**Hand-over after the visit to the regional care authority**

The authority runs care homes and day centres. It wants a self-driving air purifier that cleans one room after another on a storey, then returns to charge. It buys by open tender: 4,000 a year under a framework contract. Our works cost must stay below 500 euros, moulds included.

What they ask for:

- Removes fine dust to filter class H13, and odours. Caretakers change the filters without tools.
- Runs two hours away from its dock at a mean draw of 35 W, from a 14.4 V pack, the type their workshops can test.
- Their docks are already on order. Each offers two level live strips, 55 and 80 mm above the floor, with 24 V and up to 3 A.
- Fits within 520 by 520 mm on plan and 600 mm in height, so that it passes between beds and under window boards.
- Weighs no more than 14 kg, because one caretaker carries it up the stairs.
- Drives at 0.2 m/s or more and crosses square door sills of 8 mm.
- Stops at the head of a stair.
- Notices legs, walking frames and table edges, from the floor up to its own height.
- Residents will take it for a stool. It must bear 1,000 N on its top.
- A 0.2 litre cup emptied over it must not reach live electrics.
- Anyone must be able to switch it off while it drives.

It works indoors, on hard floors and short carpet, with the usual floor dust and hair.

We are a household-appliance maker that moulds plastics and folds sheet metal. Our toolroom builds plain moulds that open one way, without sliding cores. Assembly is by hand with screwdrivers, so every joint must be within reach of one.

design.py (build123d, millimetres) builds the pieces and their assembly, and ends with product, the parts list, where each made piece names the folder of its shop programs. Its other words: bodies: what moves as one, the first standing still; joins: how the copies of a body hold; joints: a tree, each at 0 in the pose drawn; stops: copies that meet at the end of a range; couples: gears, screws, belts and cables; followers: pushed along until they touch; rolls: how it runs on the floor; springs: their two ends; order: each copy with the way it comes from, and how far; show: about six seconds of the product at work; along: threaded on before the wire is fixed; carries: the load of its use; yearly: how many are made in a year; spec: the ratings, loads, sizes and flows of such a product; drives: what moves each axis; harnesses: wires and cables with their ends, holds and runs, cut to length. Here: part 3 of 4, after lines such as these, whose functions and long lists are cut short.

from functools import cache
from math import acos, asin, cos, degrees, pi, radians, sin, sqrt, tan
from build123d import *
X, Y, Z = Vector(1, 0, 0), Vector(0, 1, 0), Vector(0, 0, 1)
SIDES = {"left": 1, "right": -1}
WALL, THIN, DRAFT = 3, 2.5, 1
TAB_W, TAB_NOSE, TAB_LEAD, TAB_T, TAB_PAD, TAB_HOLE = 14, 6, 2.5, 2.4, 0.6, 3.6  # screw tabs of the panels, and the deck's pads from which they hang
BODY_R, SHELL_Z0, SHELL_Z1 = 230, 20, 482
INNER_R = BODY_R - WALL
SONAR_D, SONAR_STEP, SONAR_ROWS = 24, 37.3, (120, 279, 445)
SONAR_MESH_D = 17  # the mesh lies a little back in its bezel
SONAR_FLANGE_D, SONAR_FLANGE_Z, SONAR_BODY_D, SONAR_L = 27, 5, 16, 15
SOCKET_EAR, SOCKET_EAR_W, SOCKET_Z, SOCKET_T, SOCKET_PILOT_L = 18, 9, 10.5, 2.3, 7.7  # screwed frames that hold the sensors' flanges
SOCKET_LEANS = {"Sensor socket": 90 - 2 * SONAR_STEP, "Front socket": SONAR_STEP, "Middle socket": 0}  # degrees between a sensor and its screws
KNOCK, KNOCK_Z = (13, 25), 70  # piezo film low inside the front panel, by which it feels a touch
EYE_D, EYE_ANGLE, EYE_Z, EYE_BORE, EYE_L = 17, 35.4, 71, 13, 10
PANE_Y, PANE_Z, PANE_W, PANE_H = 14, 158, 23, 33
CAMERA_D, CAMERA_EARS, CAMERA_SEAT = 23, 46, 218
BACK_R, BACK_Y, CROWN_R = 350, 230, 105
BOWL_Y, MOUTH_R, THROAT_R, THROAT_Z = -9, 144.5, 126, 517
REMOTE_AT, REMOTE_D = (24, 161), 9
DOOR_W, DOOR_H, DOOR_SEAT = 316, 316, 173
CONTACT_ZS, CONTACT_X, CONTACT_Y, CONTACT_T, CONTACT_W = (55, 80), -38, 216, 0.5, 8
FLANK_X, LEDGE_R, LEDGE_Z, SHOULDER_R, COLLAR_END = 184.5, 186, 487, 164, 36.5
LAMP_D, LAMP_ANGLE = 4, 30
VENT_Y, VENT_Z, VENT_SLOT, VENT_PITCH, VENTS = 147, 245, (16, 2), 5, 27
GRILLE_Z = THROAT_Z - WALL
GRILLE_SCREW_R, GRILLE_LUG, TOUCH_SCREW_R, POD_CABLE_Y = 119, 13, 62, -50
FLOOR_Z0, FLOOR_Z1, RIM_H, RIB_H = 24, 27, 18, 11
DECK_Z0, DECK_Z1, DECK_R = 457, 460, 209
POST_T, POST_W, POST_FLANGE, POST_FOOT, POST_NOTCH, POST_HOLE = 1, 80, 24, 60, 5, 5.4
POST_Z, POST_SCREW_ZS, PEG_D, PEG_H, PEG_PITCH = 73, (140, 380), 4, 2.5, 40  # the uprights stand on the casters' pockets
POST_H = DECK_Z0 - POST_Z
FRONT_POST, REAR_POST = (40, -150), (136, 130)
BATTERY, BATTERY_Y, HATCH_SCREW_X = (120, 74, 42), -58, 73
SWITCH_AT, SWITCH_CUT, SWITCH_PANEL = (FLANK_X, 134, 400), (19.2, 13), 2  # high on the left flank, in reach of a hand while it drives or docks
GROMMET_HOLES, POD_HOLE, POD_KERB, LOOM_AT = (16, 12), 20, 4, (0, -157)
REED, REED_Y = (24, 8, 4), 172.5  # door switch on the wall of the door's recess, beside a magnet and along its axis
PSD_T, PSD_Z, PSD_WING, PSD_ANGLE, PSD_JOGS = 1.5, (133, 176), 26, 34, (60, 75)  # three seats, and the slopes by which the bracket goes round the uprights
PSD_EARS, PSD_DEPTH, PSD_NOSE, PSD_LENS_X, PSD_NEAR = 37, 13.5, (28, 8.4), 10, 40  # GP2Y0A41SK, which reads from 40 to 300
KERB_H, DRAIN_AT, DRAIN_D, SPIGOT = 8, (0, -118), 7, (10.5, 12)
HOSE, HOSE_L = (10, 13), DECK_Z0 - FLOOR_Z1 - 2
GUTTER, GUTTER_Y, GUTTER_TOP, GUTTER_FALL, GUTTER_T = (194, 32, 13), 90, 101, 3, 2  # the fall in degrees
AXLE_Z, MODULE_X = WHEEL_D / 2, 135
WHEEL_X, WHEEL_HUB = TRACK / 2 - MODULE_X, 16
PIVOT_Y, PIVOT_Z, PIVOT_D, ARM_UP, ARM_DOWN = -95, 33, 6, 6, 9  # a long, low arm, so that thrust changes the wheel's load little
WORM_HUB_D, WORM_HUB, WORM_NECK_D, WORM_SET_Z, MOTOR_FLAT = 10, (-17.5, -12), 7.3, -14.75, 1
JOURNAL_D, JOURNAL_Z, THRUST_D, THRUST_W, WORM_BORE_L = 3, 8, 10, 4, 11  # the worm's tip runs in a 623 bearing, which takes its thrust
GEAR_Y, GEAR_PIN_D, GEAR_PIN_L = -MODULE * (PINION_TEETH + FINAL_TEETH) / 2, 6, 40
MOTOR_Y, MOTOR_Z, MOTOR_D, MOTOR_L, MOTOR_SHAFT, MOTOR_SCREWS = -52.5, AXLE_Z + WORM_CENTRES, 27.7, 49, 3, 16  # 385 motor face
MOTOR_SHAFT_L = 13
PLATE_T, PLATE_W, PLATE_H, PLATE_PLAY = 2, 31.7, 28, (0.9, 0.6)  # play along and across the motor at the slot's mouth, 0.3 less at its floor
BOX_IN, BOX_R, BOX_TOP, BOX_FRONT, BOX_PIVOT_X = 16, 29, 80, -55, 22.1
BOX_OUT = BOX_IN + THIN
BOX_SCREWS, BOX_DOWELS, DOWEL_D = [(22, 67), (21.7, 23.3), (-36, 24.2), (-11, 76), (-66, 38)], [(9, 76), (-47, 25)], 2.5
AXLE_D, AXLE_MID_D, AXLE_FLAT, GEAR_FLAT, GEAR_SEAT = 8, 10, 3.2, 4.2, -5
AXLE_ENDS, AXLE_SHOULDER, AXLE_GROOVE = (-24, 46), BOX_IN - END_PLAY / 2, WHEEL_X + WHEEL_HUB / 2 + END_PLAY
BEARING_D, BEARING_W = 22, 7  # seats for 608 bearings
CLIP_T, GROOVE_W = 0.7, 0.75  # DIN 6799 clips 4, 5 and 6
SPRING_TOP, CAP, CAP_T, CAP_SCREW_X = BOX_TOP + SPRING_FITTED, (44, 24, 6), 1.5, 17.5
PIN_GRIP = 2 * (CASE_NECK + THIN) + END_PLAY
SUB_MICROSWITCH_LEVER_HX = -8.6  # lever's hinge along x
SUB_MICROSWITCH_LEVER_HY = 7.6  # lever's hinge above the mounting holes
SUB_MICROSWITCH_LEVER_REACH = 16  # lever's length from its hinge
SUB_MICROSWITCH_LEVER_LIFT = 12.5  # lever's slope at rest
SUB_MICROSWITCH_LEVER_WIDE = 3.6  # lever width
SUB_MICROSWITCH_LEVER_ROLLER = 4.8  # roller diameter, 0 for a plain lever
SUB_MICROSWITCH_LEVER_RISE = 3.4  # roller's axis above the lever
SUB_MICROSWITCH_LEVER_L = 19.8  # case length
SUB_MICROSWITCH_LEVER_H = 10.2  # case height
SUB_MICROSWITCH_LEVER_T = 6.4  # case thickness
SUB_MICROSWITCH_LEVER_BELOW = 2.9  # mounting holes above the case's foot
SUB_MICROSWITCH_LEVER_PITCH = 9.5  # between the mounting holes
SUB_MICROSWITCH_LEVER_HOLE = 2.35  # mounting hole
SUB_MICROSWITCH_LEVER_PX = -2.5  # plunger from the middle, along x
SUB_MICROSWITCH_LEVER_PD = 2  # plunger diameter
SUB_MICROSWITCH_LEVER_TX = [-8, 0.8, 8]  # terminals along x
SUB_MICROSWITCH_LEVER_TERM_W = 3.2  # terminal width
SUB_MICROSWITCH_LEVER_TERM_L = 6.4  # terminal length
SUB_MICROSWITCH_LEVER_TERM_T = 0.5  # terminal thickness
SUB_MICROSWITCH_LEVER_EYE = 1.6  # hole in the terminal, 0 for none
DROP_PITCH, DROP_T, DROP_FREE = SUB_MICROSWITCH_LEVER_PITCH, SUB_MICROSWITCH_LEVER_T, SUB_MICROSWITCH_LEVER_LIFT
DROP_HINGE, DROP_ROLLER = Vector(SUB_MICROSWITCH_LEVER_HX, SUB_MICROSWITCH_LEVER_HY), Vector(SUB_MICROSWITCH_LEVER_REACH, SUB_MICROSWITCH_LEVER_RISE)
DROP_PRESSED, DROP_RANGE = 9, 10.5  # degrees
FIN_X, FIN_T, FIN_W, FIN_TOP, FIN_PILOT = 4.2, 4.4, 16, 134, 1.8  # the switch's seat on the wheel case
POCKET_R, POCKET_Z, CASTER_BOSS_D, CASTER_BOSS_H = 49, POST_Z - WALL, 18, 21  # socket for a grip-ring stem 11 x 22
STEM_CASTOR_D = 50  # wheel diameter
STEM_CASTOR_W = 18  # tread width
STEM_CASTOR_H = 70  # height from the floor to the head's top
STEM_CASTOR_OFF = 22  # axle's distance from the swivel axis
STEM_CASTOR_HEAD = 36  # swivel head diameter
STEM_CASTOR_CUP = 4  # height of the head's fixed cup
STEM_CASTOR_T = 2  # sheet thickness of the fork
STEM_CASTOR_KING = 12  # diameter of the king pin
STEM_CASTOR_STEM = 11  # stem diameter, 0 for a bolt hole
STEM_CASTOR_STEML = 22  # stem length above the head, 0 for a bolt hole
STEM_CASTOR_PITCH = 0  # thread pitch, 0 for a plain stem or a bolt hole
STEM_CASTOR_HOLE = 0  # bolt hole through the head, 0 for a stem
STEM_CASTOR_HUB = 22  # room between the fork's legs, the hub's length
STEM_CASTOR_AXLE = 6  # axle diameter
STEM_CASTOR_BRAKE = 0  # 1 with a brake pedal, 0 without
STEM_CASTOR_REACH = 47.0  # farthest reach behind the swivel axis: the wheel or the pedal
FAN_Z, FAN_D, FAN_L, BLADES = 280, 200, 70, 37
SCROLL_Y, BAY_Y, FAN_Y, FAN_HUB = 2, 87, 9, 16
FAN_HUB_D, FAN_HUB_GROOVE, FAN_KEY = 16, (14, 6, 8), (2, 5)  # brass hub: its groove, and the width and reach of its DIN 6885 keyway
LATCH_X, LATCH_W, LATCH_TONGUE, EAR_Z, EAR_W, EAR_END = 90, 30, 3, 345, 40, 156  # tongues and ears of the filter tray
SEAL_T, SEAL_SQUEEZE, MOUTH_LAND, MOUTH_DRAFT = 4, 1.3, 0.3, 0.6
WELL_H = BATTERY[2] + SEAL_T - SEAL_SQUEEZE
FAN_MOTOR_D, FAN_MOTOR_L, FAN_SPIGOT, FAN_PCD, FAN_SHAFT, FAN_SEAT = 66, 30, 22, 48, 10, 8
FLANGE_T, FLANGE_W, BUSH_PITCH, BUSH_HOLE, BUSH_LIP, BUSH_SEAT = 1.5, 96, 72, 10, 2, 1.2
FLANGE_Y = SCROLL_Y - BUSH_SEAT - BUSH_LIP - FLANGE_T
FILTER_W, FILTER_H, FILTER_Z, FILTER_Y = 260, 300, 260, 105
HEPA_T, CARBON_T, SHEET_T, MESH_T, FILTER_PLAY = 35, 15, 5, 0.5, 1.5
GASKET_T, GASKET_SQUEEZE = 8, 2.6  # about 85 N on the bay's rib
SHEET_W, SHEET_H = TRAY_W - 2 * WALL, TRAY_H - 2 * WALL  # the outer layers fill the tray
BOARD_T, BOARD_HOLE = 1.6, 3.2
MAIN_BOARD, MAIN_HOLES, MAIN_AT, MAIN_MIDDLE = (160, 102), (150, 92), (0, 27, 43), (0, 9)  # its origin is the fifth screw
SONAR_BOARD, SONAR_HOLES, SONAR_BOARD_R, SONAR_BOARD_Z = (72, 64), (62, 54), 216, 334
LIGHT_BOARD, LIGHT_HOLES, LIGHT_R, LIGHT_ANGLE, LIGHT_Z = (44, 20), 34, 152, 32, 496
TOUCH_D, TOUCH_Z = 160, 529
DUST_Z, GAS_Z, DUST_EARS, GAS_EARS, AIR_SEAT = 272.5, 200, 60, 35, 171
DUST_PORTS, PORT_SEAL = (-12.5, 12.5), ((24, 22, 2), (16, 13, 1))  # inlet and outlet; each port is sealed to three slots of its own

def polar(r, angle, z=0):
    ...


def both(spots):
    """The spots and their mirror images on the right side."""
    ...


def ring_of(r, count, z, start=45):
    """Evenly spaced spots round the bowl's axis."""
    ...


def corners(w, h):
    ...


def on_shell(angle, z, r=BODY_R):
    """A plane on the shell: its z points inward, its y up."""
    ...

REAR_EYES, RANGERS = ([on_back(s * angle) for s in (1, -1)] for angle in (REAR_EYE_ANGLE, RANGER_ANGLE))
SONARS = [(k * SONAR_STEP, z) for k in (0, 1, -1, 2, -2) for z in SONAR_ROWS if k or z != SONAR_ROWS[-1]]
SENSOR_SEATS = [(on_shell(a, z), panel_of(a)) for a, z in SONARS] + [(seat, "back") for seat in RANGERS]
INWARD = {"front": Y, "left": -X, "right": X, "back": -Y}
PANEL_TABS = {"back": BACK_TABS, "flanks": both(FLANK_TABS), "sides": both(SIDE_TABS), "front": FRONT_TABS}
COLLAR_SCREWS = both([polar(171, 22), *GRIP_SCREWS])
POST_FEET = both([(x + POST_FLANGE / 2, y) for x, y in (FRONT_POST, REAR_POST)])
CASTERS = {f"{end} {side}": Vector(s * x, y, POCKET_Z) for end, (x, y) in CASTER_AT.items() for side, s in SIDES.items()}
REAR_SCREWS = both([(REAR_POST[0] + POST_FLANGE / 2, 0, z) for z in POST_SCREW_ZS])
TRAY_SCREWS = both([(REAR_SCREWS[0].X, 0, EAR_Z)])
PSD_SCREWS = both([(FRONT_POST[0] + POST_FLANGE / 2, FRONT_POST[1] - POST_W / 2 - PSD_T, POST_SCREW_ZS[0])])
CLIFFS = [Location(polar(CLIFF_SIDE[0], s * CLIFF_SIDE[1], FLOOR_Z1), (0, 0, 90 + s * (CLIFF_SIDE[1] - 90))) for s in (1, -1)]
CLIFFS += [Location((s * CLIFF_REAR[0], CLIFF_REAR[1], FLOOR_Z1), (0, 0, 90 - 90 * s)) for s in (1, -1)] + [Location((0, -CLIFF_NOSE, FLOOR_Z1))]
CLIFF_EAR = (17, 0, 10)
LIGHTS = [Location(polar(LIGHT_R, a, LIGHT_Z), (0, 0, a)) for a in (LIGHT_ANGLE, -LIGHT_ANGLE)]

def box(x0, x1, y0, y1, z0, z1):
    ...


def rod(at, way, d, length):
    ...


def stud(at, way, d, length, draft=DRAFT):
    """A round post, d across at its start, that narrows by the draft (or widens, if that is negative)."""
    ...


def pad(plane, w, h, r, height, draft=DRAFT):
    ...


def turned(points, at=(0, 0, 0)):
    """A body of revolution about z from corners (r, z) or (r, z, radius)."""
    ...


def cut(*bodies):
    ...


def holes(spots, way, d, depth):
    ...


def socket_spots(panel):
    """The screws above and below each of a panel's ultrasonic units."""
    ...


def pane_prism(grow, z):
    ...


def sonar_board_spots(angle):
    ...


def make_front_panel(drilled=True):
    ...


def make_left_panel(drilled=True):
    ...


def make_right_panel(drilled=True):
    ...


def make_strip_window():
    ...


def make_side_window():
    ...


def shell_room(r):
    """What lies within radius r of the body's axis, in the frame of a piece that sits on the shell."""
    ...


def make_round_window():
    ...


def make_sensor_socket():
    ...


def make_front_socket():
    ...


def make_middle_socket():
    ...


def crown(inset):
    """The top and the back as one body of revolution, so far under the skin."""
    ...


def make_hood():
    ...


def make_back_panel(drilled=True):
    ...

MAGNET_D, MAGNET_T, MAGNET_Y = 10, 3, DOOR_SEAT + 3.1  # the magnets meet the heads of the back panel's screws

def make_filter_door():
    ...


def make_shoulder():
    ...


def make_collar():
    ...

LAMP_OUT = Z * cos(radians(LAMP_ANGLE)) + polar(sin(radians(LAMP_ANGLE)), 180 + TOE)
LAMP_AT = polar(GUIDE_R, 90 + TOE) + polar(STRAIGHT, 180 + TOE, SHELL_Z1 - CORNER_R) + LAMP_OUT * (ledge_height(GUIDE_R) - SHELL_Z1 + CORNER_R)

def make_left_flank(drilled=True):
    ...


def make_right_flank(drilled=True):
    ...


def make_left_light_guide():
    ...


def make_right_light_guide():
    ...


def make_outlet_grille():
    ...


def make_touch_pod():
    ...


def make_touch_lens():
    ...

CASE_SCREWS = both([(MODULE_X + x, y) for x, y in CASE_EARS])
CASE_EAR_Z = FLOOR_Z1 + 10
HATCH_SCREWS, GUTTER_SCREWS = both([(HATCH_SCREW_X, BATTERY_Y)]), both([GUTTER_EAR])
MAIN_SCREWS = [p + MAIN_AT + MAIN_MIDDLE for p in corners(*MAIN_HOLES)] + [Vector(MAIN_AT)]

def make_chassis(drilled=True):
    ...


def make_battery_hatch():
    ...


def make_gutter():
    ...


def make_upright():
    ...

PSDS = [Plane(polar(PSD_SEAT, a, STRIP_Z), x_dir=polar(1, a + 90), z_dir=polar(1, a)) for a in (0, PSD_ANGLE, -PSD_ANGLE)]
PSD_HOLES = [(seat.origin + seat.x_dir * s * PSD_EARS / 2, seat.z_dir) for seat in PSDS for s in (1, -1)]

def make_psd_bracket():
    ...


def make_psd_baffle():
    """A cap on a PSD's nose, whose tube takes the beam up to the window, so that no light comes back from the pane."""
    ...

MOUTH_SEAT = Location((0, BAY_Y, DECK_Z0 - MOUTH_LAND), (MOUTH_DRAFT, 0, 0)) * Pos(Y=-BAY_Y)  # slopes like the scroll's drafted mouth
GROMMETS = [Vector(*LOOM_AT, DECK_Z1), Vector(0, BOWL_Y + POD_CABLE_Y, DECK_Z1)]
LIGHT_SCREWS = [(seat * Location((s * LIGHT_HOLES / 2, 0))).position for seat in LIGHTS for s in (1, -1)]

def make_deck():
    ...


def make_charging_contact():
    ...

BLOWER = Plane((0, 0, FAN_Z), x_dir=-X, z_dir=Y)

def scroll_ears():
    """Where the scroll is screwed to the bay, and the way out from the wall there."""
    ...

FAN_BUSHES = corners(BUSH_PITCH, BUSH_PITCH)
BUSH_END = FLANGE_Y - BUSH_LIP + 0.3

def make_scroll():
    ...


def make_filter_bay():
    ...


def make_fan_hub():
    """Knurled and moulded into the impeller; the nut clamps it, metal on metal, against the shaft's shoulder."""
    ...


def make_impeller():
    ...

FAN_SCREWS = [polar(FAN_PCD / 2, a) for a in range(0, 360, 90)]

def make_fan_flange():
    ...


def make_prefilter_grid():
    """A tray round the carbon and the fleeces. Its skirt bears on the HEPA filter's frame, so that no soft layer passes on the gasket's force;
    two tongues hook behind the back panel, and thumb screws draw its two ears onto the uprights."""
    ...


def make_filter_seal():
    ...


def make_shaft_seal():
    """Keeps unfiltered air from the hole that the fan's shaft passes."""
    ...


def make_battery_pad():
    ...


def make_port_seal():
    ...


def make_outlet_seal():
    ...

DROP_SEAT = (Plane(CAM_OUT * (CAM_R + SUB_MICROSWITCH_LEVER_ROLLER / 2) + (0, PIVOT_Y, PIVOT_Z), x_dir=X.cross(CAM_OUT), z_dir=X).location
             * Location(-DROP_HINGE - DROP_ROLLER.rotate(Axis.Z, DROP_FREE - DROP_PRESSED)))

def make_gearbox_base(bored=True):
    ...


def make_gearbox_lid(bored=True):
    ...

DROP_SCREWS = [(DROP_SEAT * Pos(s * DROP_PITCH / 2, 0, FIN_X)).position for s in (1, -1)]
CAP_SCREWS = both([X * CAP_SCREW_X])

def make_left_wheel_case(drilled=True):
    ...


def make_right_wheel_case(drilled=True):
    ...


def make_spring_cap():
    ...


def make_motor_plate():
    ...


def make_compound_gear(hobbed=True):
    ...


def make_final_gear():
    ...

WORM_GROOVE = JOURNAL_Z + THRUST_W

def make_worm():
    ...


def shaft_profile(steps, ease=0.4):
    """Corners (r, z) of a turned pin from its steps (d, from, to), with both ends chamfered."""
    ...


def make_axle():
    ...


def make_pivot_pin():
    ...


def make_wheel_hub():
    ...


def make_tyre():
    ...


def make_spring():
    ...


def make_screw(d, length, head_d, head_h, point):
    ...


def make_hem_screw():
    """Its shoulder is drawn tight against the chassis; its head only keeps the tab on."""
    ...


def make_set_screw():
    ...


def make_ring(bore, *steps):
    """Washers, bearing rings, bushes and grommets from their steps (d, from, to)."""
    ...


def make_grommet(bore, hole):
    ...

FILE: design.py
def make_thrust_outer():
    """The 623 bearing's outer ring; its shields lie back from its faces."""
    with BuildPart() as ring:
        add(make_ring(5.8, (THRUST_D, 0, THRUST_W)))
        cut(rod((0, 0, 0), Z, 8, 0.3), rod(Z * THRUST_W, -Z, 8, 0.3))
    return ring.part


def make_thumb_screw():
    with BuildPart() as screw:
        add(turned(shaft_profile([(4, -10, 0), (8, 0, 6), (16, 6, 9.5)])))
        with Locations(Z * 8), PolarLocations(8, 46):
            Box(0.6, 0.6, 4, rotation=(0, 0, 45), mode=Mode.SUBTRACT)
    return screw.part


def make_pin(d, length):
    with BuildPart() as pin:
        add(turned(shaft_profile([(d, 0, length)], 0.3)))
    return pin.part


def make_e_clip(groove, outside, thickness=CLIP_T):
    with BuildPart() as clip:
        with BuildSketch():
            Circle(outside / 2)
            Circle(groove / 2, mode=Mode.SUBTRACT)
            Rectangle(outside, 0.85 * groove, align=(Align.MIN, Align.CENTER), mode=Mode.SUBTRACT)
        extrude(amount=thickness)
    return clip.part


def make_lock_nut(d, flats, body, height):
    with BuildPart() as nut:
        with BuildSketch():
            RegularPolygon(flats / 2, 6, major_radius=False)
        extrude(amount=body)
        add(stud(Z * body, Z, 0.94 * flats, height - body, 15))
        Hole(d / 2)
    return nut.part


# Bought units

def socket(mouth, out, row, pins, depth=6):
    """A JST PH header on a unit."""
    seat = Plane(mouth, x_dir=row, z_dir=-out)
    add(pad(seat, 2 * pins + 3.2, 5.9, 0, depth, 0))
    cut(pad(seat, 2 * pins + 2, 4.7, 0, 4.6, 0))


def make_stem_castor_head():
    down = (Align.CENTER, Align.CENTER, Align.MAX)
    with BuildPart() as head:
        Cylinder(STEM_CASTOR_HEAD / 2, STEM_CASTOR_CUP, align=down)
        fillet(head.edges().sort_by(Axis.Z)[-1], STEM_CASTOR_CUP * 0.5)
        Cylinder(STEM_CASTOR_KING / 2, STEM_CASTOR_CUP + STEM_CASTOR_T + 2.4, align=down)
        with Locations((0, 0, -STEM_CASTOR_CUP - STEM_CASTOR_T - 0.4)):
            Cylinder(STEM_CASTOR_KING / 2 + 2.5, 2, align=down)  # the king pin's riveted end, under the fork
        if STEM_CASTOR_HOLE:
            Cylinder(STEM_CASTOR_HOLE / 2, 3 * STEM_CASTOR_H, mode=Mode.SUBTRACT)
        else:
            Cylinder(STEM_CASTOR_STEM / 2, STEM_CASTOR_STEML, align=(Align.CENTER, Align.CENTER, Align.MIN))
            chamfer(head.edges().sort_by(Axis.Z)[-1], 1)
            if not STEM_CASTOR_PITCH:  # groove of the spring ring
                with Locations((0, 0, STEM_CASTOR_STEML * 0.7)):
                    Torus(STEM_CASTOR_STEM / 2 + 0.4, 1, mode=Mode.SUBTRACT)
    return head.part


def make_stem_castor_fork():
    top = -STEM_CASTOR_CUP - 0.2
    axle = STEM_CASTOR_D / 2 - STEM_CASTOR_H
    with BuildPart() as fork:
        with BuildSketch(Plane.XY.offset(top)):
            Circle(STEM_CASTOR_HEAD / 2)
            Rectangle(STEM_CASTOR_HEAD * 0.7, STEM_CASTOR_HUB + 2 * STEM_CASTOR_T)
        extrude(amount=-STEM_CASTOR_T)
        for s in (-1, 1):  # the legs trail back to the axle
            with BuildSketch(Plane.XZ.offset(s * (STEM_CASTOR_HUB + STEM_CASTOR_T) / 2)):
                with Locations((0, top - STEM_CASTOR_T / 2)):
                    Rectangle(STEM_CASTOR_HEAD * 0.7, STEM_CASTOR_T)
                with Locations((STEM_CASTOR_OFF, axle)):
                    Circle(STEM_CASTOR_AXLE * 1.3)
                make_hull()
            extrude(amount=STEM_CASTOR_T / 2, both=True)
        if STEM_CASTOR_BRAKE:  # the pedal lies over the wheel, drawn released
            with BuildSketch(Plane.XZ):
                with Locations((STEM_CASTOR_OFF, axle)):
                    Circle(STEM_CASTOR_D / 2 + 4.5)
                    Circle(STEM_CASTOR_D / 2 + 2, mode=Mode.SUBTRACT)
                    with Locations((0, STEM_CASTOR_D / 2)):
                        Rectangle(STEM_CASTOR_D * 0.54, STEM_CASTOR_D * 0.3, mode=Mode.INTERSECT)
                with Locations((STEM_CASTOR_REACH, axle + STEM_CASTOR_D * 0.42 + 1.5)):
                    Rectangle(STEM_CASTOR_REACH - STEM_CASTOR_OFF - STEM_CASTOR_D * 0.25, 3, align=(Align.MAX, Align.MIN))
            extrude(amount=STEM_CASTOR_HUB / 2, both=True)
        with Locations(Location((STEM_CASTOR_OFF, 0, axle), (90, 0, 0))):
            Cylinder(STEM_CASTOR_AXLE / 2, STEM_CASTOR_HUB + 2 * STEM_CASTOR_T)
            Cylinder(STEM_CASTOR_AXLE * 0.85, STEM_CASTOR_HUB + 2 * STEM_CASTOR_T + STEM_CASTOR_AXLE * 0.8)  # axle heads
            Cylinder(STEM_CASTOR_AXLE * 0.85, STEM_CASTOR_HUB, mode=Mode.SUBTRACT)
            Cylinder(STEM_CASTOR_AXLE / 2, STEM_CASTOR_HUB)
        Cylinder(STEM_CASTOR_KING / 2 + 0.1, 2 * (STEM_CASTOR_CUP + STEM_CASTOR_T + 0.2), mode=Mode.SUBTRACT)
    return fork.part


def make_stem_castor_wheel():
    with BuildPart() as wheel:
        with Locations(Location((STEM_CASTOR_OFF, 0, STEM_CASTOR_D / 2 - STEM_CASTOR_H), (90, 0, 0))):
            Cylinder(STEM_CASTOR_D / 2, STEM_CASTOR_W)
            fillet(wheel.edges().filter_by(GeomType.CIRCLE), STEM_CASTOR_W * 0.2)
            Cylinder(STEM_CASTOR_D * 0.37, STEM_CASTOR_W, mode=Mode.SUBTRACT)
            Cylinder(STEM_CASTOR_D * 0.37, STEM_CASTOR_W * 0.5)  # the wheel's web, set in from the tread
            Cylinder(STEM_CASTOR_AXLE * 1.15, STEM_CASTOR_HUB - 0.4)
            Cylinder(STEM_CASTOR_AXLE / 2 + 0.1, STEM_CASTOR_HUB, mode=Mode.SUBTRACT)
    return wheel.part


ROLLER_AT = Vector(0, STEM_CASTOR_OFF, STEM_CASTOR_D / 2 - STEM_CASTOR_H)
MOTOR_PLUG = Vector(0, -MOTOR_D / 2 - 5, 5.5 - MOTOR_L)


def make_wheel_motor():
    with BuildPart() as motor:
        r = MOTOR_D / 2
        add(turned([(0, -MOTOR_L), (r - 0.5, -MOTOR_L, 1), (r - 0.5, -32.3), (r, -32.3), (r, 0, 0.9), (5, 0), (5, 2), (0, 2)]))
        holes([Z * 2], -Z, MOTOR_SHAFT + 0.04, 30)
        holes(both([X * MOTOR_SCREWS / 2]), -Z, 2.5, 6)
        socket(MOTOR_PLUG, -Y, X, 6, 9)
    return motor.part

def make_wheel_motor_shaft():
    with BuildPart() as shaft:
        add(turned(shaft_profile([(MOTOR_SHAFT - 0.01, -27.9, MOTOR_SHAFT_L)], 0.2)))
        cut(box(-2, 2, -2, -MOTOR_FLAT, 3, 30))
    return shaft.part


FAN_PLUG = Vector(0, -22, -FAN_MOTOR_L - 5)


def make_fan_motor():
    with BuildPart() as motor:
        add(turned([(0, -FAN_MOTOR_L), (FAN_MOTOR_D / 2, -FAN_MOTOR_L, 4.5), (FAN_MOTOR_D / 2, 0, 0.6), (FAN_SPIGOT / 2, 0), (FAN_SPIGOT / 2, 2), (0, 2)]))
        holes([Z * 2], -Z, FAN_SHAFT + 0.1, 24)
        holes(FAN_SCREWS, -Z, 4, 6)
        socket(FAN_PLUG, -Z, X, 4)
    return motor.part


FAN_THREAD = (FAN_Y + FAN_HUB - 0.5 - FLANGE_Y, FAN_Y + FAN_HUB + 11 - FLANGE_Y)


def make_fan_shaft():
    shoulder, (width, reach) = FAN_Y - FLANGE_Y, FAN_KEY
    with BuildPart() as shaft:
        add(turned(shaft_profile([(FAN_SHAFT, -21.9, shoulder), (FAN_SEAT - 0.02, shoulder, FAN_THREAD[0]), (6, *FAN_THREAD)])))
        add(pad(Plane((2, 0, shoulder + FAN_HUB / 2), x_dir=Y, z_dir=X), width - 0.03, 10, 0.9, reach - 2.2, 0))  # its key
    return shaft.part


def make_sub_microswitch_lever_case():
    top = SUB_MICROSWITCH_LEVER_H - SUB_MICROSWITCH_LEVER_BELOW
    with BuildPart() as case:
        with Locations((0, top - SUB_MICROSWITCH_LEVER_H / 2, SUB_MICROSWITCH_LEVER_T / 2)):
            Box(SUB_MICROSWITCH_LEVER_L, SUB_MICROSWITCH_LEVER_H, SUB_MICROSWITCH_LEVER_T)
        chamfer(case.edges().filter_by(Axis.Z), 0.4)
        with Locations((-SUB_MICROSWITCH_LEVER_PITCH / 2, 0, SUB_MICROSWITCH_LEVER_T / 2), (SUB_MICROSWITCH_LEVER_PITCH / 2, 0, SUB_MICROSWITCH_LEVER_T / 2)):
            Cylinder(SUB_MICROSWITCH_LEVER_HOLE / 2, SUB_MICROSWITCH_LEVER_T, mode=Mode.SUBTRACT)
        with Locations((SUB_MICROSWITCH_LEVER_PX, top - 1.4, SUB_MICROSWITCH_LEVER_T / 2)):
            Box(SUB_MICROSWITCH_LEVER_PD + 0.9, 2.8, SUB_MICROSWITCH_LEVER_PD + 0.1, mode=Mode.SUBTRACT)  # the plunger's guide
        with Locations((SUB_MICROSWITCH_LEVER_HX, SUB_MICROSWITCH_LEVER_HY, SUB_MICROSWITCH_LEVER_T / 2)):
            Cylinder(0.65, SUB_MICROSWITCH_LEVER_WIDE + 0.2, mode=Mode.SUBTRACT)  # groove for the lever's hinge
        with BuildSketch(Plane.XY.offset(SUB_MICROSWITCH_LEVER_T - 1.2)):
            with Locations((0, top - SUB_MICROSWITCH_LEVER_H / 2)):
                Rectangle(SUB_MICROSWITCH_LEVER_L, SUB_MICROSWITCH_LEVER_H)
                Rectangle(SUB_MICROSWITCH_LEVER_L - 0.4, SUB_MICROSWITCH_LEVER_H - 0.4, mode=Mode.SUBTRACT)
        extrude(amount=0.15, mode=Mode.SUBTRACT)  # joint of case and cover
    return case.part


def make_sub_microswitch_lever_lever():
    under = (SUB_MICROSWITCH_LEVER_PX - SUB_MICROSWITCH_LEVER_HX) * tan(radians(SUB_MICROSWITCH_LEVER_LIFT)) + SUB_MICROSWITCH_LEVER_HY  # the lever's height over the plunger
    foot = SUB_MICROSWITCH_LEVER_H - SUB_MICROSWITCH_LEVER_BELOW - 1
    with BuildPart() as lever:
        with Locations(Location((SUB_MICROSWITCH_LEVER_HX, SUB_MICROSWITCH_LEVER_HY, SUB_MICROSWITCH_LEVER_T / 2), (0, 0, SUB_MICROSWITCH_LEVER_LIFT))):
            Cylinder(0.6, SUB_MICROSWITCH_LEVER_WIDE)  # rolled end, the hinge
            with Locations((SUB_MICROSWITCH_LEVER_REACH / 2, 0, 0)):
                Box(SUB_MICROSWITCH_LEVER_REACH, 0.3, SUB_MICROSWITCH_LEVER_WIDE)
            if SUB_MICROSWITCH_LEVER_ROLLER:
                with Locations((SUB_MICROSWITCH_LEVER_REACH, SUB_MICROSWITCH_LEVER_RISE / 2 + 0.3, SUB_MICROSWITCH_LEVER_WIDE / 2 - 0.15), (SUB_MICROSWITCH_LEVER_REACH, SUB_MICROSWITCH_LEVER_RISE / 2 + 0.3, 0.15 - SUB_MICROSWITCH_LEVER_WIDE / 2)):
                    Box(2, SUB_MICROSWITCH_LEVER_RISE + 0.9, 0.3)  # ears
                with Locations((SUB_MICROSWITCH_LEVER_REACH, SUB_MICROSWITCH_LEVER_RISE, 0)):
                    Cylinder(SUB_MICROSWITCH_LEVER_ROLLER / 2, SUB_MICROSWITCH_LEVER_WIDE - 0.6)
                    Cylinder(0.6, SUB_MICROSWITCH_LEVER_WIDE + 0.4)
        with Locations(Location((SUB_MICROSWITCH_LEVER_PX, (under - 0.1 + foot) / 2, SUB_MICROSWITCH_LEVER_T / 2), (90, 0, 0))):
            Cylinder(SUB_MICROSWITCH_LEVER_PD / 2, under - 0.1 - foot)  # the plunger, which follows the lever
    return lever.part


def make_sub_microswitch_lever_terminals():
    with BuildPart() as tabs:
        with Locations(*[(x, -SUB_MICROSWITCH_LEVER_BELOW - SUB_MICROSWITCH_LEVER_TERM_L / 2, SUB_MICROSWITCH_LEVER_T / 2) for x in SUB_MICROSWITCH_LEVER_TX]):
            Box(SUB_MICROSWITCH_LEVER_TERM_T, SUB_MICROSWITCH_LEVER_TERM_L, SUB_MICROSWITCH_LEVER_TERM_W)
        if SUB_MICROSWITCH_LEVER_EYE:
            with Locations(*[Location((x, -SUB_MICROSWITCH_LEVER_BELOW - SUB_MICROSWITCH_LEVER_TERM_L + 2.2, SUB_MICROSWITCH_LEVER_T / 2), (0, 90, 0)) for x in SUB_MICROSWITCH_LEVER_TX]):
                Cylinder(SUB_MICROSWITCH_LEVER_EYE / 2, 2, mode=Mode.SUBTRACT)
    return tabs.part


def make_power_switch():
    w, h = SWITCH_CUT[0] / 2 - 0.05, SWITCH_CUT[1] / 2 - 0.05
    with BuildPart() as housing:
        add([pad(Plane.XY, 21, 15, 1, 2, 0), box(-w, w, -h, h, -12.5, 0)] + [box(x - 0.4, x + 0.4, -2.4, 2.4, -20, -12.5) for x in (0, 7)])
        with BuildSketch(Plane.XZ):  # snap wedges
            Polygon((w, -2), (w, -8), (w + 0.6, -2.1), align=None)
            mirror(about=Plane.YZ)
        extrude(amount=2.9, both=True)
        cut(box(-8.45, 8.45, -5.65, 5.65, -4.6, 3), rod((0, -6.1, 1), Y, 1.3, 12.2))
    return housing.part


def make_power_rocker():
    with BuildPart() as rocker:
        with BuildSketch(Plane.XZ):
            Polygon((-7.5, -2.3), (8, 0.4), (7.3, 5), (-0.2, 2.3), (-8, 2.3), align=None)
        extrude(amount=5.5, both=True)
        add(rod((0, -6.05, 1), Y, 1.2, 12.1))
    return rocker.part


def make_battery():
    w, d, h = BATTERY
    with BuildPart() as pack:
        add([pad(Plane.XY, w, d, 4, h, 0), pad(Plane(Z * h), 15, 11.5, 0, 8, 0)])
        cut(pad(Plane(Z * (h + 0.9)), 12.2, 8.9, 0, 8, 0))  # JST VH 3 header
    return pack.part


SONAR_PLUG = Z * (SONAR_L + 5)


def make_sonar(pins):
    with BuildPart() as sonar:
        add(turned(shaft_profile([(SONAR_D - 0.2, 0.3, 3.45), (SONAR_FLANGE_D, 3.45, SONAR_FLANGE_Z), (SONAR_BODY_D, SONAR_FLANGE_Z, SONAR_L)], 0.2)))
        cut(stud((0, 0, 0), Z, SONAR_MESH_D + 1.6, 0.8, 45))
        socket(SONAR_PLUG, Z, X, pins)
    return sonar.part


KNOCK_LEADS = Vector(0, KNOCK[1] / 2 - 3, WALL + 3)


def make_knock_sensor():
    with BuildPart() as film:
        add([pad(Plane.XY, *KNOCK, 1, WALL + 0.6, 0), pad(Plane(Y * KNOCK_LEADS.Y), 8, 5, 1, KNOCK_LEADS.Z, 0)])
        add(shell_room(INNER_R), mode=Mode.INTERSECT)
    return film.part


CAMERA_PLUG = Vector(0, -7, BODY_R - CAMERA_SEAT + BOARD_T + 6)


def make_camera():
    seat = BODY_R - CAMERA_SEAT
    with BuildPart() as camera:
        add(turned([(0, -2), (CAMERA_D / 2, -2, CAMERA_D / 2 - 1.5), (CAMERA_D / 2, seat), (0, seat)]))
        add(pad(Plane(Z * seat), CAMERA_EARS + 8, 24, 2, BOARD_T, 0))
        holes(both([(CAMERA_EARS / 2, 0, seat)]), Z, BOARD_HOLE, BOARD_T)
        socket(CAMERA_PLUG, Z, X, 4)
    return camera.part


def make_infrared_eye():
    with BuildPart() as eye:
        add(rod(Z * 1.8, Z, EYE_BORE - 0.1, EYE_L - 1.8))
    return eye.part


WALL_PLUG = Vector(INNER_R - 15, PANE_Y, 0)


def make_wall_sensor():
    with BuildPart() as sensor:
        add(pane_prism(-2.05, 0) & box(INNER_R - 9, INNER_R, -50, 50, -50, 50))
        socket(WALL_PLUG, -X, Y, 3)
    return sensor.part


REMOTE_Z = 524
REMOTE_PLUG = Vector(*REMOTE_AT, REMOTE_Z - 6)


def make_remote_receiver():
    with BuildPart() as receiver:
        add(rod((*REMOTE_AT, REMOTE_Z), Z, REMOTE_D - 0.1, 20) & crown(0))
        add(rod((*REMOTE_AT, REMOTE_Z), Z, REMOTE_D + 5, 20) & crown(WALL + 0.02))
        socket(REMOTE_PLUG, -Z, X, 3)
    return receiver.part


CLIFF_PLUG = Vector(0, 0, 18)


def make_cliff_sensor():
    with BuildPart() as sensor:
        add([box(-11, 11, -5, 5, 0, 12), box(11, CLIFF_EAR[0] + 4, -4, 4, CLIFF_EAR[2], 12)])
        holes([CLIFF_EAR], Z, BOARD_HOLE, 2)
        holes(both([X * 4]), Z, 5, 2)
        socket(CLIFF_PLUG, Z, X, 3)
    return sensor.part


PSD_PLUG = Vector(0, 12.5, 4)


def make_psd_sensor():
    with BuildPart() as sensor:
        add([box(-14.75, 14.75, -6.5, 6.5, 0, 7.2), pad(Plane.XY, *PSD_NOSE, 0, PSD_DEPTH, 0), pad(Plane.XY, PSD_EARS + 7.5, 7.5, 3.7, 1.5, 0)])
        holes(both([X * PSD_EARS / 2]), Z, BOARD_HOLE, 2)
        holes(both([(PSD_LENS_X, 0, PSD_DEPTH)]), -Z, 6, 0.8)
        socket(PSD_PLUG, Y, X, 3)
    return sensor.part


DUST_BODY, GAS_BODY, AIR_FACE = (26, 48, 8), (24, 22, 2), AIR_SEAT - FLANK_X + THIN + SEAL_T - SEAL_SQUEEZE


def make_air_sensor(size, ears, ports):
    """A sensor's case with two ears, whose ports face the flank's slots."""
    w, h, top = size
    with BuildPart() as sensor:
        add([box(-w / 2, w / 2, -h / 2, h / 2, AIR_FACE, top), pad(Plane.XY, 10, ears + 8, 2, BOARD_T, 0)])
        holes([Y * s * ears / 2 for s in (1, -1)], Z, BOARD_HOLE, 2)
        holes([(0, y, AIR_FACE) for y in ports], Z, 12, 8)
        cut(box(-4, 4, ports[0] - 4, ports[-1] + 4, AIR_FACE + 2, AIR_FACE + 8))  # the measuring channel
        socket((0, -6, top + 6), Z, X, 4)
    return sensor.part


LAMP_PLUG = Vector(0, 8, 8)


def make_guide_lamp():
    """Its lens stands in the ledge's hole, under the light guide."""
    with BuildPart() as lamp:
        add([rod(Z * 0.6, Z, LAMP_D - 0.1, 5), box(-3.6, 3.6, -2.2, 2.2, 5.05, 10.95)])
        socket(LAMP_PLUG, Y, X, 2)
    return lamp.part


def make_door_switch():
    with BuildPart() as switch:
        add(pad(Plane.XY, REED[0], REED[1], 1, REED[2], 0))
    return switch.part


def make_hepa_filter():
    pleats, w = 24, FILTER_W - 18
    folds = [(w * (k / pleats / 2 - 0.5), 2 + (HEPA_T - 8) * (k % 2)) for k in range(2 * pleats + 1)]
    with BuildPart() as pack:
        with BuildSketch():
            RectangleRounded(FILTER_W, FILTER_H, 2)
            Rectangle(FILTER_W - 20, FILTER_H - 20, mode=Mode.SUBTRACT)
        extrude(amount=HEPA_T)
        with BuildSketch(Plane.XZ):
            Polygon(*folds, *[(x, z + 4) for x, z in folds[::-1]], align=None)
        extrude(amount=FILTER_H / 2 - 9, both=True)
        add([pad(Plane(p), 40, 25, 3, 0.6, 0) for p in both([(FILTER_W / 2 - 26, 0, HEPA_T - 1)])])  # pull tabs
    return pack.part


def make_carbon_filter():
    with BuildPart() as comb:
        with BuildSketch():
            RectangleRounded(SHEET_W, SHEET_H, 2)
            with HexLocations(11, 12, 12):
                RegularPolygon(10, 6, major_radius=False, mode=Mode.SUBTRACT)
        extrude(amount=CARBON_T)
    return comb.part


def make_filter_sheet(thickness):
    with BuildPart() as sheet:
        with BuildSketch():
            RectangleRounded(SHEET_W, SHEET_H, 2)
        extrude(amount=thickness)
    return sheet.part


# Bare boards

def bare_board(size, spots, middle=(0, 0)):
    with BuildPart() as board:
        with BuildSketch(), Locations(middle):
            RectangleRounded(*size, 2)
        extrude(amount=BOARD_T)
        holes(spots, Z, BOARD_HOLE, BOARD_T)
    return board.part


def make_main_board():
    return bare_board(MAIN_BOARD, [p - MAIN_AT for p in MAIN_SCREWS], MAIN_MIDDLE)


def make_sonar_board():
    return bare_board(SONAR_BOARD, corners(*SONAR_HOLES))


def make_light_board():
    return bare_board(LIGHT_BOARD, both([X * LIGHT_HOLES / 2]))


def make_touch_board():
    with BuildPart() as board:
        with BuildSketch():
            Circle(TOUCH_D / 2)
            with PolarLocations(TOUCH_SCREW_R, 4, 45):
                Circle(BOARD_HOLE / 2, mode=Mode.SUBTRACT)
        extrude(amount=BOARD_T)
    return board.part


# Places

def facing(at, out, x_dir=None):
    return Plane(at, x_dir=x_dir, z_dir=out).location


MODULES = {side: X * s * MODULE_X for side, s in SIDES.items()}
PANELS = {"front": 0, "left": 90, "right": -90}
MOTORS = [facing(m + (0, MOTOR_Y, MOTOR_Z), Y, X) for m in MODULES.values()]
AXLES = [facing(MODULES[side] + Z * AXLE_Z, X * s, Z) for side, s in SIDES.items()]
BEARINGS = [facing(m + (s * BOX_IN, 0, AXLE_Z), X * s) for m in MODULES.values() for s in (1, -1)]
PIVOTS = [facing(MODULES[side] + (s * PIN_GRIP / 2, PIVOT_Y, PIVOT_Z), -X * s, -Z) for side, s in SIDES.items()]
DROPS = [Location(MODULES[side] + X * (s * FIN_X - DROP_T * (s > 0))) * DROP_SEAT for side, s in SIDES.items()]
UPRIGHTS = [Location((s * x, y, POST_Z), (0, 0, 90 - 90 * s)) for x, y in (FRONT_POST, REAR_POST) for s in (1, -1)]
PANES = [Location(Z * PANE_Z, (0, turn, 0)) for turn in (0, 180)]
TOES, EYES = [on_shell(s * EYE_ANGLE, EYE_Z).location for s in (1, -1)], [seat.location for seat in REAR_EYES]
KNOCK_SEAT = on_shell(0, KNOCK_Z).location
SOCKETS = {name: [(seat, panel) for seat, panel in SENSOR_SEATS if abs(seat.z_dir.get_angle(INWARD[panel]) - lean) < 1] for name, lean in SOCKET_LEANS.items()}
LAMPS = [facing(p, -out, out.cross(X) * -s) for p, out, s in zip(both([LAMP_AT]), both([LAMP_OUT]), (1, -1))]
CAMERA = on_shell(0, SONAR_ROWS[-1]).location
DUST, GAS = (facing((-AIR_SEAT, VENT_Y, z), X, Y) for z in (DUST_Z, GAS_Z))
AIR_PORTS = [seat * Pos(0, y, AIR_FACE - SEAL_T) for seat, ports in ((DUST, DUST_PORTS), (GAS, [0])) for y in ports]
POWER_SWITCH = facing(SWITCH_AT, X, Z)
REED_SEAT = facing((DOOR_W / 2 + 1 + WALL - (BACK_Y + 2 - REED_Y) * tan(radians(DRAFT)), REED_Y, POST_SCREW_ZS[1]), polar(1, 90 - DRAFT), polar(1, 180 - DRAFT))
FILTER_YS = [FILTER_Y + sum((0, HEPA_T, CARBON_T, SHEET_T, SHEET_T, MESH_T)[:k + 1]) for k in range(6)]


def socket_places(name):
    """A leaning socket serves the other side upside down."""
    ways = [(seat, INWARD[panel], Z.cross(INWARD[panel])) for seat, panel in SOCKETS[name]]
    return [facing(seat.offset(SOCKET_Z).origin, way, across if across.dot(seat.z_dir) >= 0 else -across) for seat, way, across in ways]


def on_fan(y, spot=(0, 0, 0)):
    return BLOWER.location * Location(Vector(spot) + Z * y)


def in_bay(y):
    return on_fan(y, (0, FILTER_Z - FAN_Z, 0))


def at(place, point):
    return (place * Location(point)).position


def toward(place, way):
    return at(place, way) - place.position


def tab_screws(spots):
    return [(p + Z * TAB_T, Z) for p in spots if p.Z > DECK_Z1]


def hem_screws(spots):
    return level([p for p in spots if p.Z < FLOOR_Z0], FLOOR_Z0, -Z)


def level(spots, z, out):
    return [(Vector(p.X, p.Y, z), out) for p in spots]


def clinch_nuts(k):
    """Both feet of an upright take a nut; so do the flange holes that are used."""
    x, inner = POST_FLANGE / 2, POST_W / 2 - POST_T
    behind = (1, -1)[k % 2]
    flanges = [(s, z) for s in (1, -1) for z in POST_SCREW_ZS] + [(behind, EAR_Z)] if k > 1 else [(-behind, POST_SCREW_ZS[0])]
    own = [((x, 0, POST_T), Z), ((x, 0, POST_H - POST_T), -Z)] + [((x, s * inner, z - POST_Z), -Y * s) for s, z in flanges]
    return [(at(UPRIGHTS[k], p), toward(UPRIGHTS[k], out)) for p, out in own]


# Each kind of fastener by what it fastens: its seat, and the way its head faces.
# The machine screws without a lock nut and the set screws have a thread-locking patch that isn't drawn
FASTENERS = {
    "Tapping screw": {
        "cliff": [(at(c, CLIFF_EAR) + Z * 2, Z) for c in CLIFFS],
        "main board": level(MAIN_SCREWS, MAIN_AT[2] + BOARD_T, Z),
        "lights": level(LIGHT_SCREWS, LIGHT_Z + BOARD_T, Z),
        "contacts": [(Vector(CONTACT_X, CONTACT_Y - CONTACT_T, z), -Y) for z in CONTACT_ZS],
        "air": [(at(seat, (0, s * ears / 2, BOARD_T)), X) for seat, ears in ((DUST, DUST_EARS), (GAS, GAS_EARS)) for s in (1, -1)],
        "camera": [(p, Y) for p in both([(CAMERA_EARS / 2, BOARD_T - CAMERA_SEAT, SONAR_ROWS[-1])])],
        **{f"{name} board": [(p - polar(BOARD_T, a), -polar(1, a)) for p in sonar_board_spots(a)] for name, a in PANELS.items()},
        **{f"{panel} sockets": [(p + way * THIN, way) for p in socket_spots(panel)] for panel, way in INWARD.items()},
        "bushes": [(on_fan(BUSH_END - 0.8, p).position, -Y) for p in FAN_BUSHES]},
    "Housing screw": {
        "cases": level(CASE_SCREWS, CASE_EAR_Z + THIN, Z),
        "caps": level([m + p for m in MODULES.values() for p in CAP_SCREWS], SPRING_TOP + CAP_T, Z),
        "scroll": [(on_fan(BAY_Y - WALL, p).position, -Y) for p, out in scroll_ears()],
        **{name: tab_screws(spots) for name, spots in PANEL_TABS.items()},
        "gutter": level(GUTTER_SCREWS, GUTTER_TOP, Z),
        "hatch": level(HATCH_SCREWS, FLOOR_Z0 - THIN, -Z)},
    "Hem screw": {name: hem_screws(spots) for name, spots in PANEL_TABS.items()},
    "Top screw": {"collar": level(COLLAR_SCREWS, LEDGE_Z + THIN, Z), "grille": level(ring_of(GRILLE_SCREW_R, 4, 0), THROAT_Z, Z)},
    "Pod screw": {"pod": level(ring_of(TOUCH_SCREW_R, 4, 0), GRILLE_Z, -Z)},
    "Gearbox screw": {side: [(m + (-BOX_OUT, y, z), -X) for y, z in BOX_SCREWS] for side, m in MODULES.items()},
    "Switch screw": {side: [(MODULES[side] + (s * (p.X - DROP_T), p.Y, p.Z), -X * s) for p in DROP_SCREWS] for side, s in SIDES.items()},
    "Motor screw": {side: [(m + (s * MOTOR_SCREWS / 2, MOTOR_Y + PLATE_T, MOTOR_Z), Y) for s in (1, -1)] for side, m in MODULES.items()},
    "Sensor screw": {"psd": [(p + out * 1.5, out) for p, out in PSD_HOLES]},
    "Sensor nut": {"psd": [(p - out * PSD_T, -out) for p, out in PSD_HOLES]},
    "Fan screw": {"fan": [(on_fan(FLANGE_Y + FLANGE_T, p).position, Y) for p in FAN_SCREWS]},
    "Frame screw": {
        "back": [(p + Y * DOOR_SEAT, Y) for p in REAR_SCREWS], "bay": [(p + Y * BAY_Y, -Y) for p in REAR_SCREWS], "psd": [(p, -Y) for p in PSD_SCREWS],
        "front feet": level(POST_FEET[:2], POCKET_Z, -Z), "rear feet": level(POST_FEET[2:], POCKET_Z, -Z), "deck": level(POST_FEET, DECK_Z1, Z)},
    "Clinch nut": {k: clinch_nuts(k) for k in range(len(UPRIGHTS))},
}


def seated(kind, piece):
    return [facing(p, out) * piece for group in FASTENERS[kind].values() for p, out in group]


def each(places, piece):
    return [(place if isinstance(place, Location) else Location(place)) * piece for place in places]


if __name__ == "__main__":
    sonar_seats = [on_shell(a, z).location for a, z in SONARS]
    wheels = [axle * Pos(Z=WHEEL_X) for axle in AXLES]
    ranger_seats = [seat.location for seat in RANGERS]
    casters = [Location(c, (0, 0, 90)) for c in CASTERS.values()]
    worms = [motor * Location(Z * (GEAR_Y - MOTOR_Y), (0, 0, 90)) for motor in MOTORS]
    assembly = Compound(children=[
        Location() * make_chassis(),  # Chassis-1
        Location() * make_front_panel(),  # Front panel-1
        Location() * make_left_panel(),  # Left panel-1
        Location() * make_right_panel(),  # Right panel-1
        Location() * make_back_panel(),  # Back panel-1
        Location() * make_filter_door(),  # Filter door-1
        Location() * make_hood(),  # Hood-1
        Location() * make_left_flank(),  # Left flank-1
        Location() * make_right_flank(),  # Right flank-1
        Location() * make_left_light_guide(),  # Left light guide-1
        Location() * make_right_light_guide(),  # Right light guide-1
        *each(LAMPS, make_guide_lamp()),  # Guide lamp
        Location() * make_shoulder(),  # Shoulder-1
        Location() * make_collar(),  # Collar-1
        Location() * make_outlet_grille(),  # Outlet grille-1
        Location() * make_touch_pod(),  # Touch pod-1
        Location() * make_touch_lens(),  # Touch lens-1
        Location() * make_strip_window(),  # Strip window-1
        *each(PANES, make_side_window()),  # Side window
        *each(TOES + EYES, make_round_window()),  # Round window
        *each(socket_places("Sensor socket"), make_sensor_socket()),  # Sensor socket
        *each(socket_places("Front socket"), make_front_socket()),  # Front socket
        *each(socket_places("Middle socket"), make_middle_socket()),  # Middle socket
        *each(sonar_seats, make_sonar(2)),  # Ultrasonic sensor
        *each(ranger_seats, make_sonar(3)),  # Rear ranger
        CAMERA * make_camera(),  # Camera-1
        *each(EYES, make_infrared_eye()),  # Dock receiver
        *each(TOES, make_infrared_eye()),  # Toe sensor
        KNOCK_SEAT * make_knock_sensor(),  # Knock sensor-1
        *each(PANES, make_wall_sensor()),  # Wall sensor
        Location() * make_remote_receiver(),  # Remote receiver-1
        *each(CLIFFS, make_cliff_sensor()),  # Cliff sensor
        *each([seat.location for seat in PSDS], make_psd_sensor()),  # PSD sensor
        *each([seat.offset(PSD_DEPTH).location for seat in PSDS], make_psd_baffle()),  # PSD baffle
        DUST * make_air_sensor(DUST_BODY, DUST_EARS, DUST_PORTS),  # Dust sensor-1
        GAS * make_air_sensor(GAS_BODY, GAS_EARS, [0]),  # Gas sensor-1
        *each(AIR_PORTS, make_port_seal()),  # Port seal
        REED_SEAT * make_door_switch(),  # Door switch-1
        *each(UPRIGHTS, make_upright()),  # Upright
        Location() * make_deck(),  # Deck-1
        Location() * make_gutter(),  # Gutter-1
        Location((*DRAIN_AT, FLOOR_Z1 + 1)) * make_ring(HOSE[0], (HOSE[1], 0, HOSE_L)),  # Drain hose-1
        Location() * make_psd_bracket(),  # PSD bracket-1
        Location() * make_battery_hatch(),  # Battery hatch-1
        Location((0, BATTERY_Y, FLOOR_Z0)) * make_battery(),  # Battery-1
        Location((0, BATTERY_Y, FLOOR_Z0 + WELL_H - SEAL_T)) * make_battery_pad(),  # Battery pad-1
        POWER_SWITCH * make_power_switch(),  # Power switch-1
        POWER_SWITCH * make_power_rocker(),  # Power rocker-1
        *each([(0, CONTACT_Y - CONTACT_T / 2, z - CONTACT_W / 2) for z in CONTACT_ZS], make_charging_contact()),  # Charging contact
        Location(GROMMETS[0]) * make_grommet(11, GROMMET_HOLES[0]),  # Cable grommet-1
        Location(GROMMETS[1]) * make_grommet(4, GROMMET_HOLES[1]),  # Plenum grommet-1
        Location(MAIN_AT) * make_main_board(),  # Main board-1
        *each([on_shell(a, SONAR_BOARD_Z, SONAR_BOARD_R).location for a in PANELS.values()], make_sonar_board()),  # Sonar board
        *each(LIGHTS, make_light_board()),  # Light board
        Location((0, BOWL_Y, TOUCH_Z)) * make_touch_board(),  # Touch board-1
        on_fan(0) * make_scroll(),  # Scroll-1
        on_fan(0) * make_filter_bay(),  # Filter bay-1
        on_fan(FAN_Y) * make_impeller(),  # Impeller-1
        on_fan(FAN_Y) * make_fan_hub(),  # Fan hub-1
        on_fan(FLANGE_Y) * make_fan_flange(),  # Fan flange-1
        on_fan(FLANGE_Y) * make_fan_motor(),  # Fan motor-1
        on_fan(FLANGE_Y) * make_fan_shaft(),  # Fan shaft-1

        on_fan(FAN_Y + FAN_HUB) * make_ring(6.4, (12, 0, 1.6)),  # Fan washer-1
        on_fan(FAN_Y + FAN_HUB + 1.6) * make_lock_nut(6, 10, 5.2, 7),  # Fan nut-1
        *each([on_fan(FLANGE_Y, p) for p in FAN_BUSHES], make_ring(7, (14, -BUSH_LIP, 0), (BUSH_HOLE, 0, FLANGE_T), (14, FLANGE_T, FLANGE_T + BUSH_LIP))),  # Motor bush
        *each([on_fan(BUSH_END - 0.8, p) for p in FAN_BUSHES], make_ring(3.2, (12, 0, 0.8))),  # Bush washer
        MOUTH_SEAT * Pos(Z=-SEAL_T) * make_outlet_seal(),  # Outlet seal-1
        on_fan(FLANGE_Y + FLANGE_T) * make_shaft_seal(),  # Shaft seal-1
        in_bay(FILTER_Y - GASKET_T) * make_filter_seal(),  # Filter seal-1
        in_bay(FILTER_YS[0]) * make_hepa_filter(),  # HEPA filter-1
        in_bay(FILTER_YS[1]) * make_carbon_filter(),  # Carbon filter-1
        in_bay(FILTER_YS[2]) * make_filter_sheet(SHEET_T),  # Antibacterial filter-1
        in_bay(FILTER_YS[3]) * make_filter_sheet(SHEET_T),  # Medium filter-1
        in_bay(FILTER_YS[4]) * make_filter_sheet(MESH_T),  # Prefilter mesh-1
        in_bay(FILTER_YS[5]) * make_prefilter_grid(),  # Prefilter grid-1
        *each([facing(p + Y * DOOR_SEAT, Y) for p in TRAY_SCREWS], make_thumb_screw()),  # Thumb screw
        *each([facing(p + Y * MAGNET_Y, Y) for p in REAR_SCREWS], make_pin(MAGNET_D, MAGNET_T)),  # Door magnet
        *each(MODULES.values(), make_gearbox_base()),  # Gearbox base
        *each(MODULES.values(), make_gearbox_lid()),  # Gearbox lid
        Location(MODULES["left"]) * make_left_wheel_case(),  # Left wheel case-1
        Location(MODULES["right"]) * make_right_wheel_case(),  # Right wheel case-1
        *each(MOTORS, make_wheel_motor()),  # Wheel motor
        *each(MOTORS, make_wheel_motor_shaft()),  # Wheel motor shaft
        *each(MOTORS, make_motor_plate()),  # Motor plate
        *each(worms, make_worm()),  # Worm
        *each([worm * Pos(Z=JOURNAL_Z) for worm in worms], make_ring(JOURNAL_D, (5.2, 0, THRUST_W))),  # Worm bearing inner
        *each([worm * Pos(Z=JOURNAL_Z) for worm in worms], make_thrust_outer()),  # Worm bearing outer
        *each([worm * Pos(Z=WORM_GROOVE) for worm in worms], make_e_clip(2.3, 6, 0.6)),  # Worm clip
        *each([m + (0, GEAR_Y + WORM_SET_Z, MOTOR_Z + MOTOR_FLAT + 4) for m in MODULES.values()], make_set_screw()),  # Set screw
        *each([Pos(Y=GEAR_Y) * axle for axle in AXLES], make_compound_gear()),  # Compound gear
        *each([facing(m + (-GEAR_PIN_L / 2, GEAR_Y, AXLE_Z), X) for m in MODULES.values()], make_pin(GEAR_PIN_D, GEAR_PIN_L)),  # Gear pin
        *each(AXLES, make_final_gear()),  # Final gear
        *each(AXLES, make_axle()),  # Axle
        *each(BEARINGS, make_ring(AXLE_D, (12.5, 0, BEARING_W))),  # Bearing inner
        *each(BEARINGS, make_ring(13.1, (BEARING_D, 0, BEARING_W))),  # Bearing outer
        *each(wheels, make_wheel_hub()),  # Wheel hub
        *each(wheels, make_tyre()),  # Tyre
        *each([axle * Pos(Z=AXLE_GROOVE) for axle in AXLES], make_e_clip(6, 12)),  # Shaft clip
        *each(PIVOTS, make_pivot_pin()),  # Pivot pin
        *each([pin * Pos(Z=PIN_GRIP) for pin in PIVOTS], make_e_clip(5, 11)),  # Pivot clip
        *each([m + Z * BOX_TOP for m in MODULES.values()], make_spring()),  # Suspension spring
        *each([m + Z * SPRING_TOP for m in MODULES.values()], make_spring_cap()),  # Spring cap
        *each(DROPS, make_sub_microswitch_lever_case()),  # Drop switch
        *each(DROPS, make_sub_microswitch_lever_terminals()),  # Drop terminals
        *each([seat * Pos(DROP_HINGE) * Rot(Z=-DROP_PRESSED) * Pos(-DROP_HINGE) for seat in DROPS], make_sub_microswitch_lever_lever()),  # Drop lever
        *each(casters, make_stem_castor_head()),  # Caster head
        *each(casters, make_stem_castor_fork()),  # Caster fork
        *each(casters, make_stem_castor_wheel()),  # Caster roller
        *seated("Tapping screw", make_screw(2.9, 9.5, 5.5, 2.4, 2.3)),  # Tapping screw
        *seated("Housing screw", make_screw(2.9, 13, 5.5, 2.4, 2.3)),  # Housing screw
        *seated("Hem screw", make_hem_screw()),  # Hem screw
        *seated("Top screw", make_screw(2.9, 16, 5.5, 2.4, 2.3)),  # Top screw
        *seated("Pod screw", make_screw(2.9, 25, 5.5, 2.4, 2.3)),  # Pod screw
        *seated("Gearbox screw", make_screw(2.9, 32, 5.5, 2.4, 2.3)),  # Gearbox screw
        *seated("Switch screw", make_screw(2.2, 13, 4.2, 1.8, 1.8)),  # Switch screw
        *seated("Motor screw", make_screw(2.5, 5, 5, 2.1, 0.3)),  # Motor screw
        *seated("Sensor screw", make_screw(3, 8, 5.6, 2.4, 0.35)),  # Sensor screw
        *seated("Sensor nut", make_lock_nut(3, 5.5, 2.4, 4)),  # Sensor nut
        *seated("Fan screw", make_screw(4, 6, 7.6, 2.2, 0.4)),  # Fan screw
        *seated("Frame screw", make_screw(4, 8, 8, 3.1, 0.4)),  # Frame screw
        *seated("Clinch nut", make_ring(4, (POST_HOLE, -0.9, 0), (7.9, 0, 2))),  # Clinch nut
    ])


# Pieces

WHITE, BLACK, TINTED, GREY = "#f1f0ec plastic", "#0e0e10 plastic", "#0a0a10 plastic", "#3a3c40 plastic"
SHEET_STEEL, BAR_STEEL, WIRE_STEEL = "galvanised steel DX51D", "free-cutting steel 11SMnPb30", "cold-heading steel C10C"
MADE = {
    ("ABS", WHITE): ["Front panel", "Left panel", "Right panel", "Back panel", "Filter door", "Hood", *SOCKET_LEANS, "Prefilter grid"],
    ("ABS", BLACK): ["Left flank", "Right flank", "Shoulder", "Touch pod", "Impeller", "PSD baffle"],
    ("ABS", GREY): ["Chassis", "Battery hatch", "Deck", "Gutter", "Left wheel case", "Right wheel case"],
    ("ABS", "#c9d1d8 plastic"): ["Scroll", "Filter bay"],
    ("PC", TINTED): ["Collar", "Strip window", "Side window", "Round window", "Touch lens"],
    ("PC", "#4a4a55 plastic"): ["Left light guide", "Right light guide"],
    ("PA6-GF30", BLACK): ["Gearbox base", "Gearbox lid", "Wheel hub", "Outlet grille"],
    ("PA6", "#e4dcc4 plastic"): ["Final gear"],
    ("acetal (POM)", WHITE): ["Compound gear"],
    ("TPU", "black rubber"): ["Tyre"],
    ("foam", "black foam"): ["Filter seal", "Outlet seal", "Shaft seal", "Battery pad", "Port seal"],
    (SHEET_STEEL, "zinc steel"): ["Upright", "PSD bracket", "Fan flange", "Motor plate", "Spring cap"],
    (BAR_STEEL, "steel"): ["Axle"],
    (WIRE_STEEL, "zinc steel"): ["Pivot pin"],
    ("brass C360", "brass"): ["Worm", "Fan hub"],
    ("phosphor bronze", "nickel"): ["Charging contact"],
    ("spring steel", "steel"): ["Suspension spring"],
    ("FR4", "green plastic"): ["Main board", "Sonar board", "Light board", "Touch board"],
}
STANDARD = {
    "Tapping screw": "TAPPING 2.9x9.5", "Housing screw": "TAPPING 2.9x13", "Top screw": "TAPPING 2.9x16", "Pod screw": "TAPPING 2.9x25",
    "Gearbox screw": "TAPPING 2.9x32", "Switch screw": "TAPPING 2.2x13",
    "Motor screw": "ISO7045 M2.5x5", "Sensor screw": "ISO7045 M3x8", "Sensor nut": "ISO10511 M3",
    "Fan screw": "ISO7380 M4x6", "Frame screw": "ISO7045 M4x8", "Clinch nut": "CLINCH M4",
    "Fan nut": "ISO7040 M6", "Fan washer": "ISO7089 M6", "Shaft clip": "DIN6799 6", "Pivot clip": "DIN6799 5", "Door magnet": "MAGNET 10x3",
    "Set screw": "ISO4026 M3x4", "Gear pin": "ISO2338 6x40", "Bearing inner": "BEARING 608", "Bearing outer": "BEARING 608",
    "Worm bearing inner": "BEARING 623", "Worm bearing outer": "BEARING 623", "Worm clip": "DIN6799 2.3",
}
WHEEL_MOTOR = "brushed DC motor 385, 12 V 8 W, 4800 rpm free, 0.012 N m rated, 0.06 N m stall, 3 mm D shaft, with Hall encoder"
FAN_MOTOR = "brushless fan motor 14.4 V 20 W, 1500 rpm, 66 x 30, 10 mm shaft with keyed 8 mm seat, with driver and speed pulse"
MICROSWITCH = "subminiature microswitch with lever, roller, 20 x 10, 5 A, solder"
CASTER = "swivel castor, stem or bolt hole 50 x 18, stem 11 x 22, 40 kg"
ROCKER = "snap-in rocker switch KCD1, 1-pole, 10 A, for a 2 mm panel"
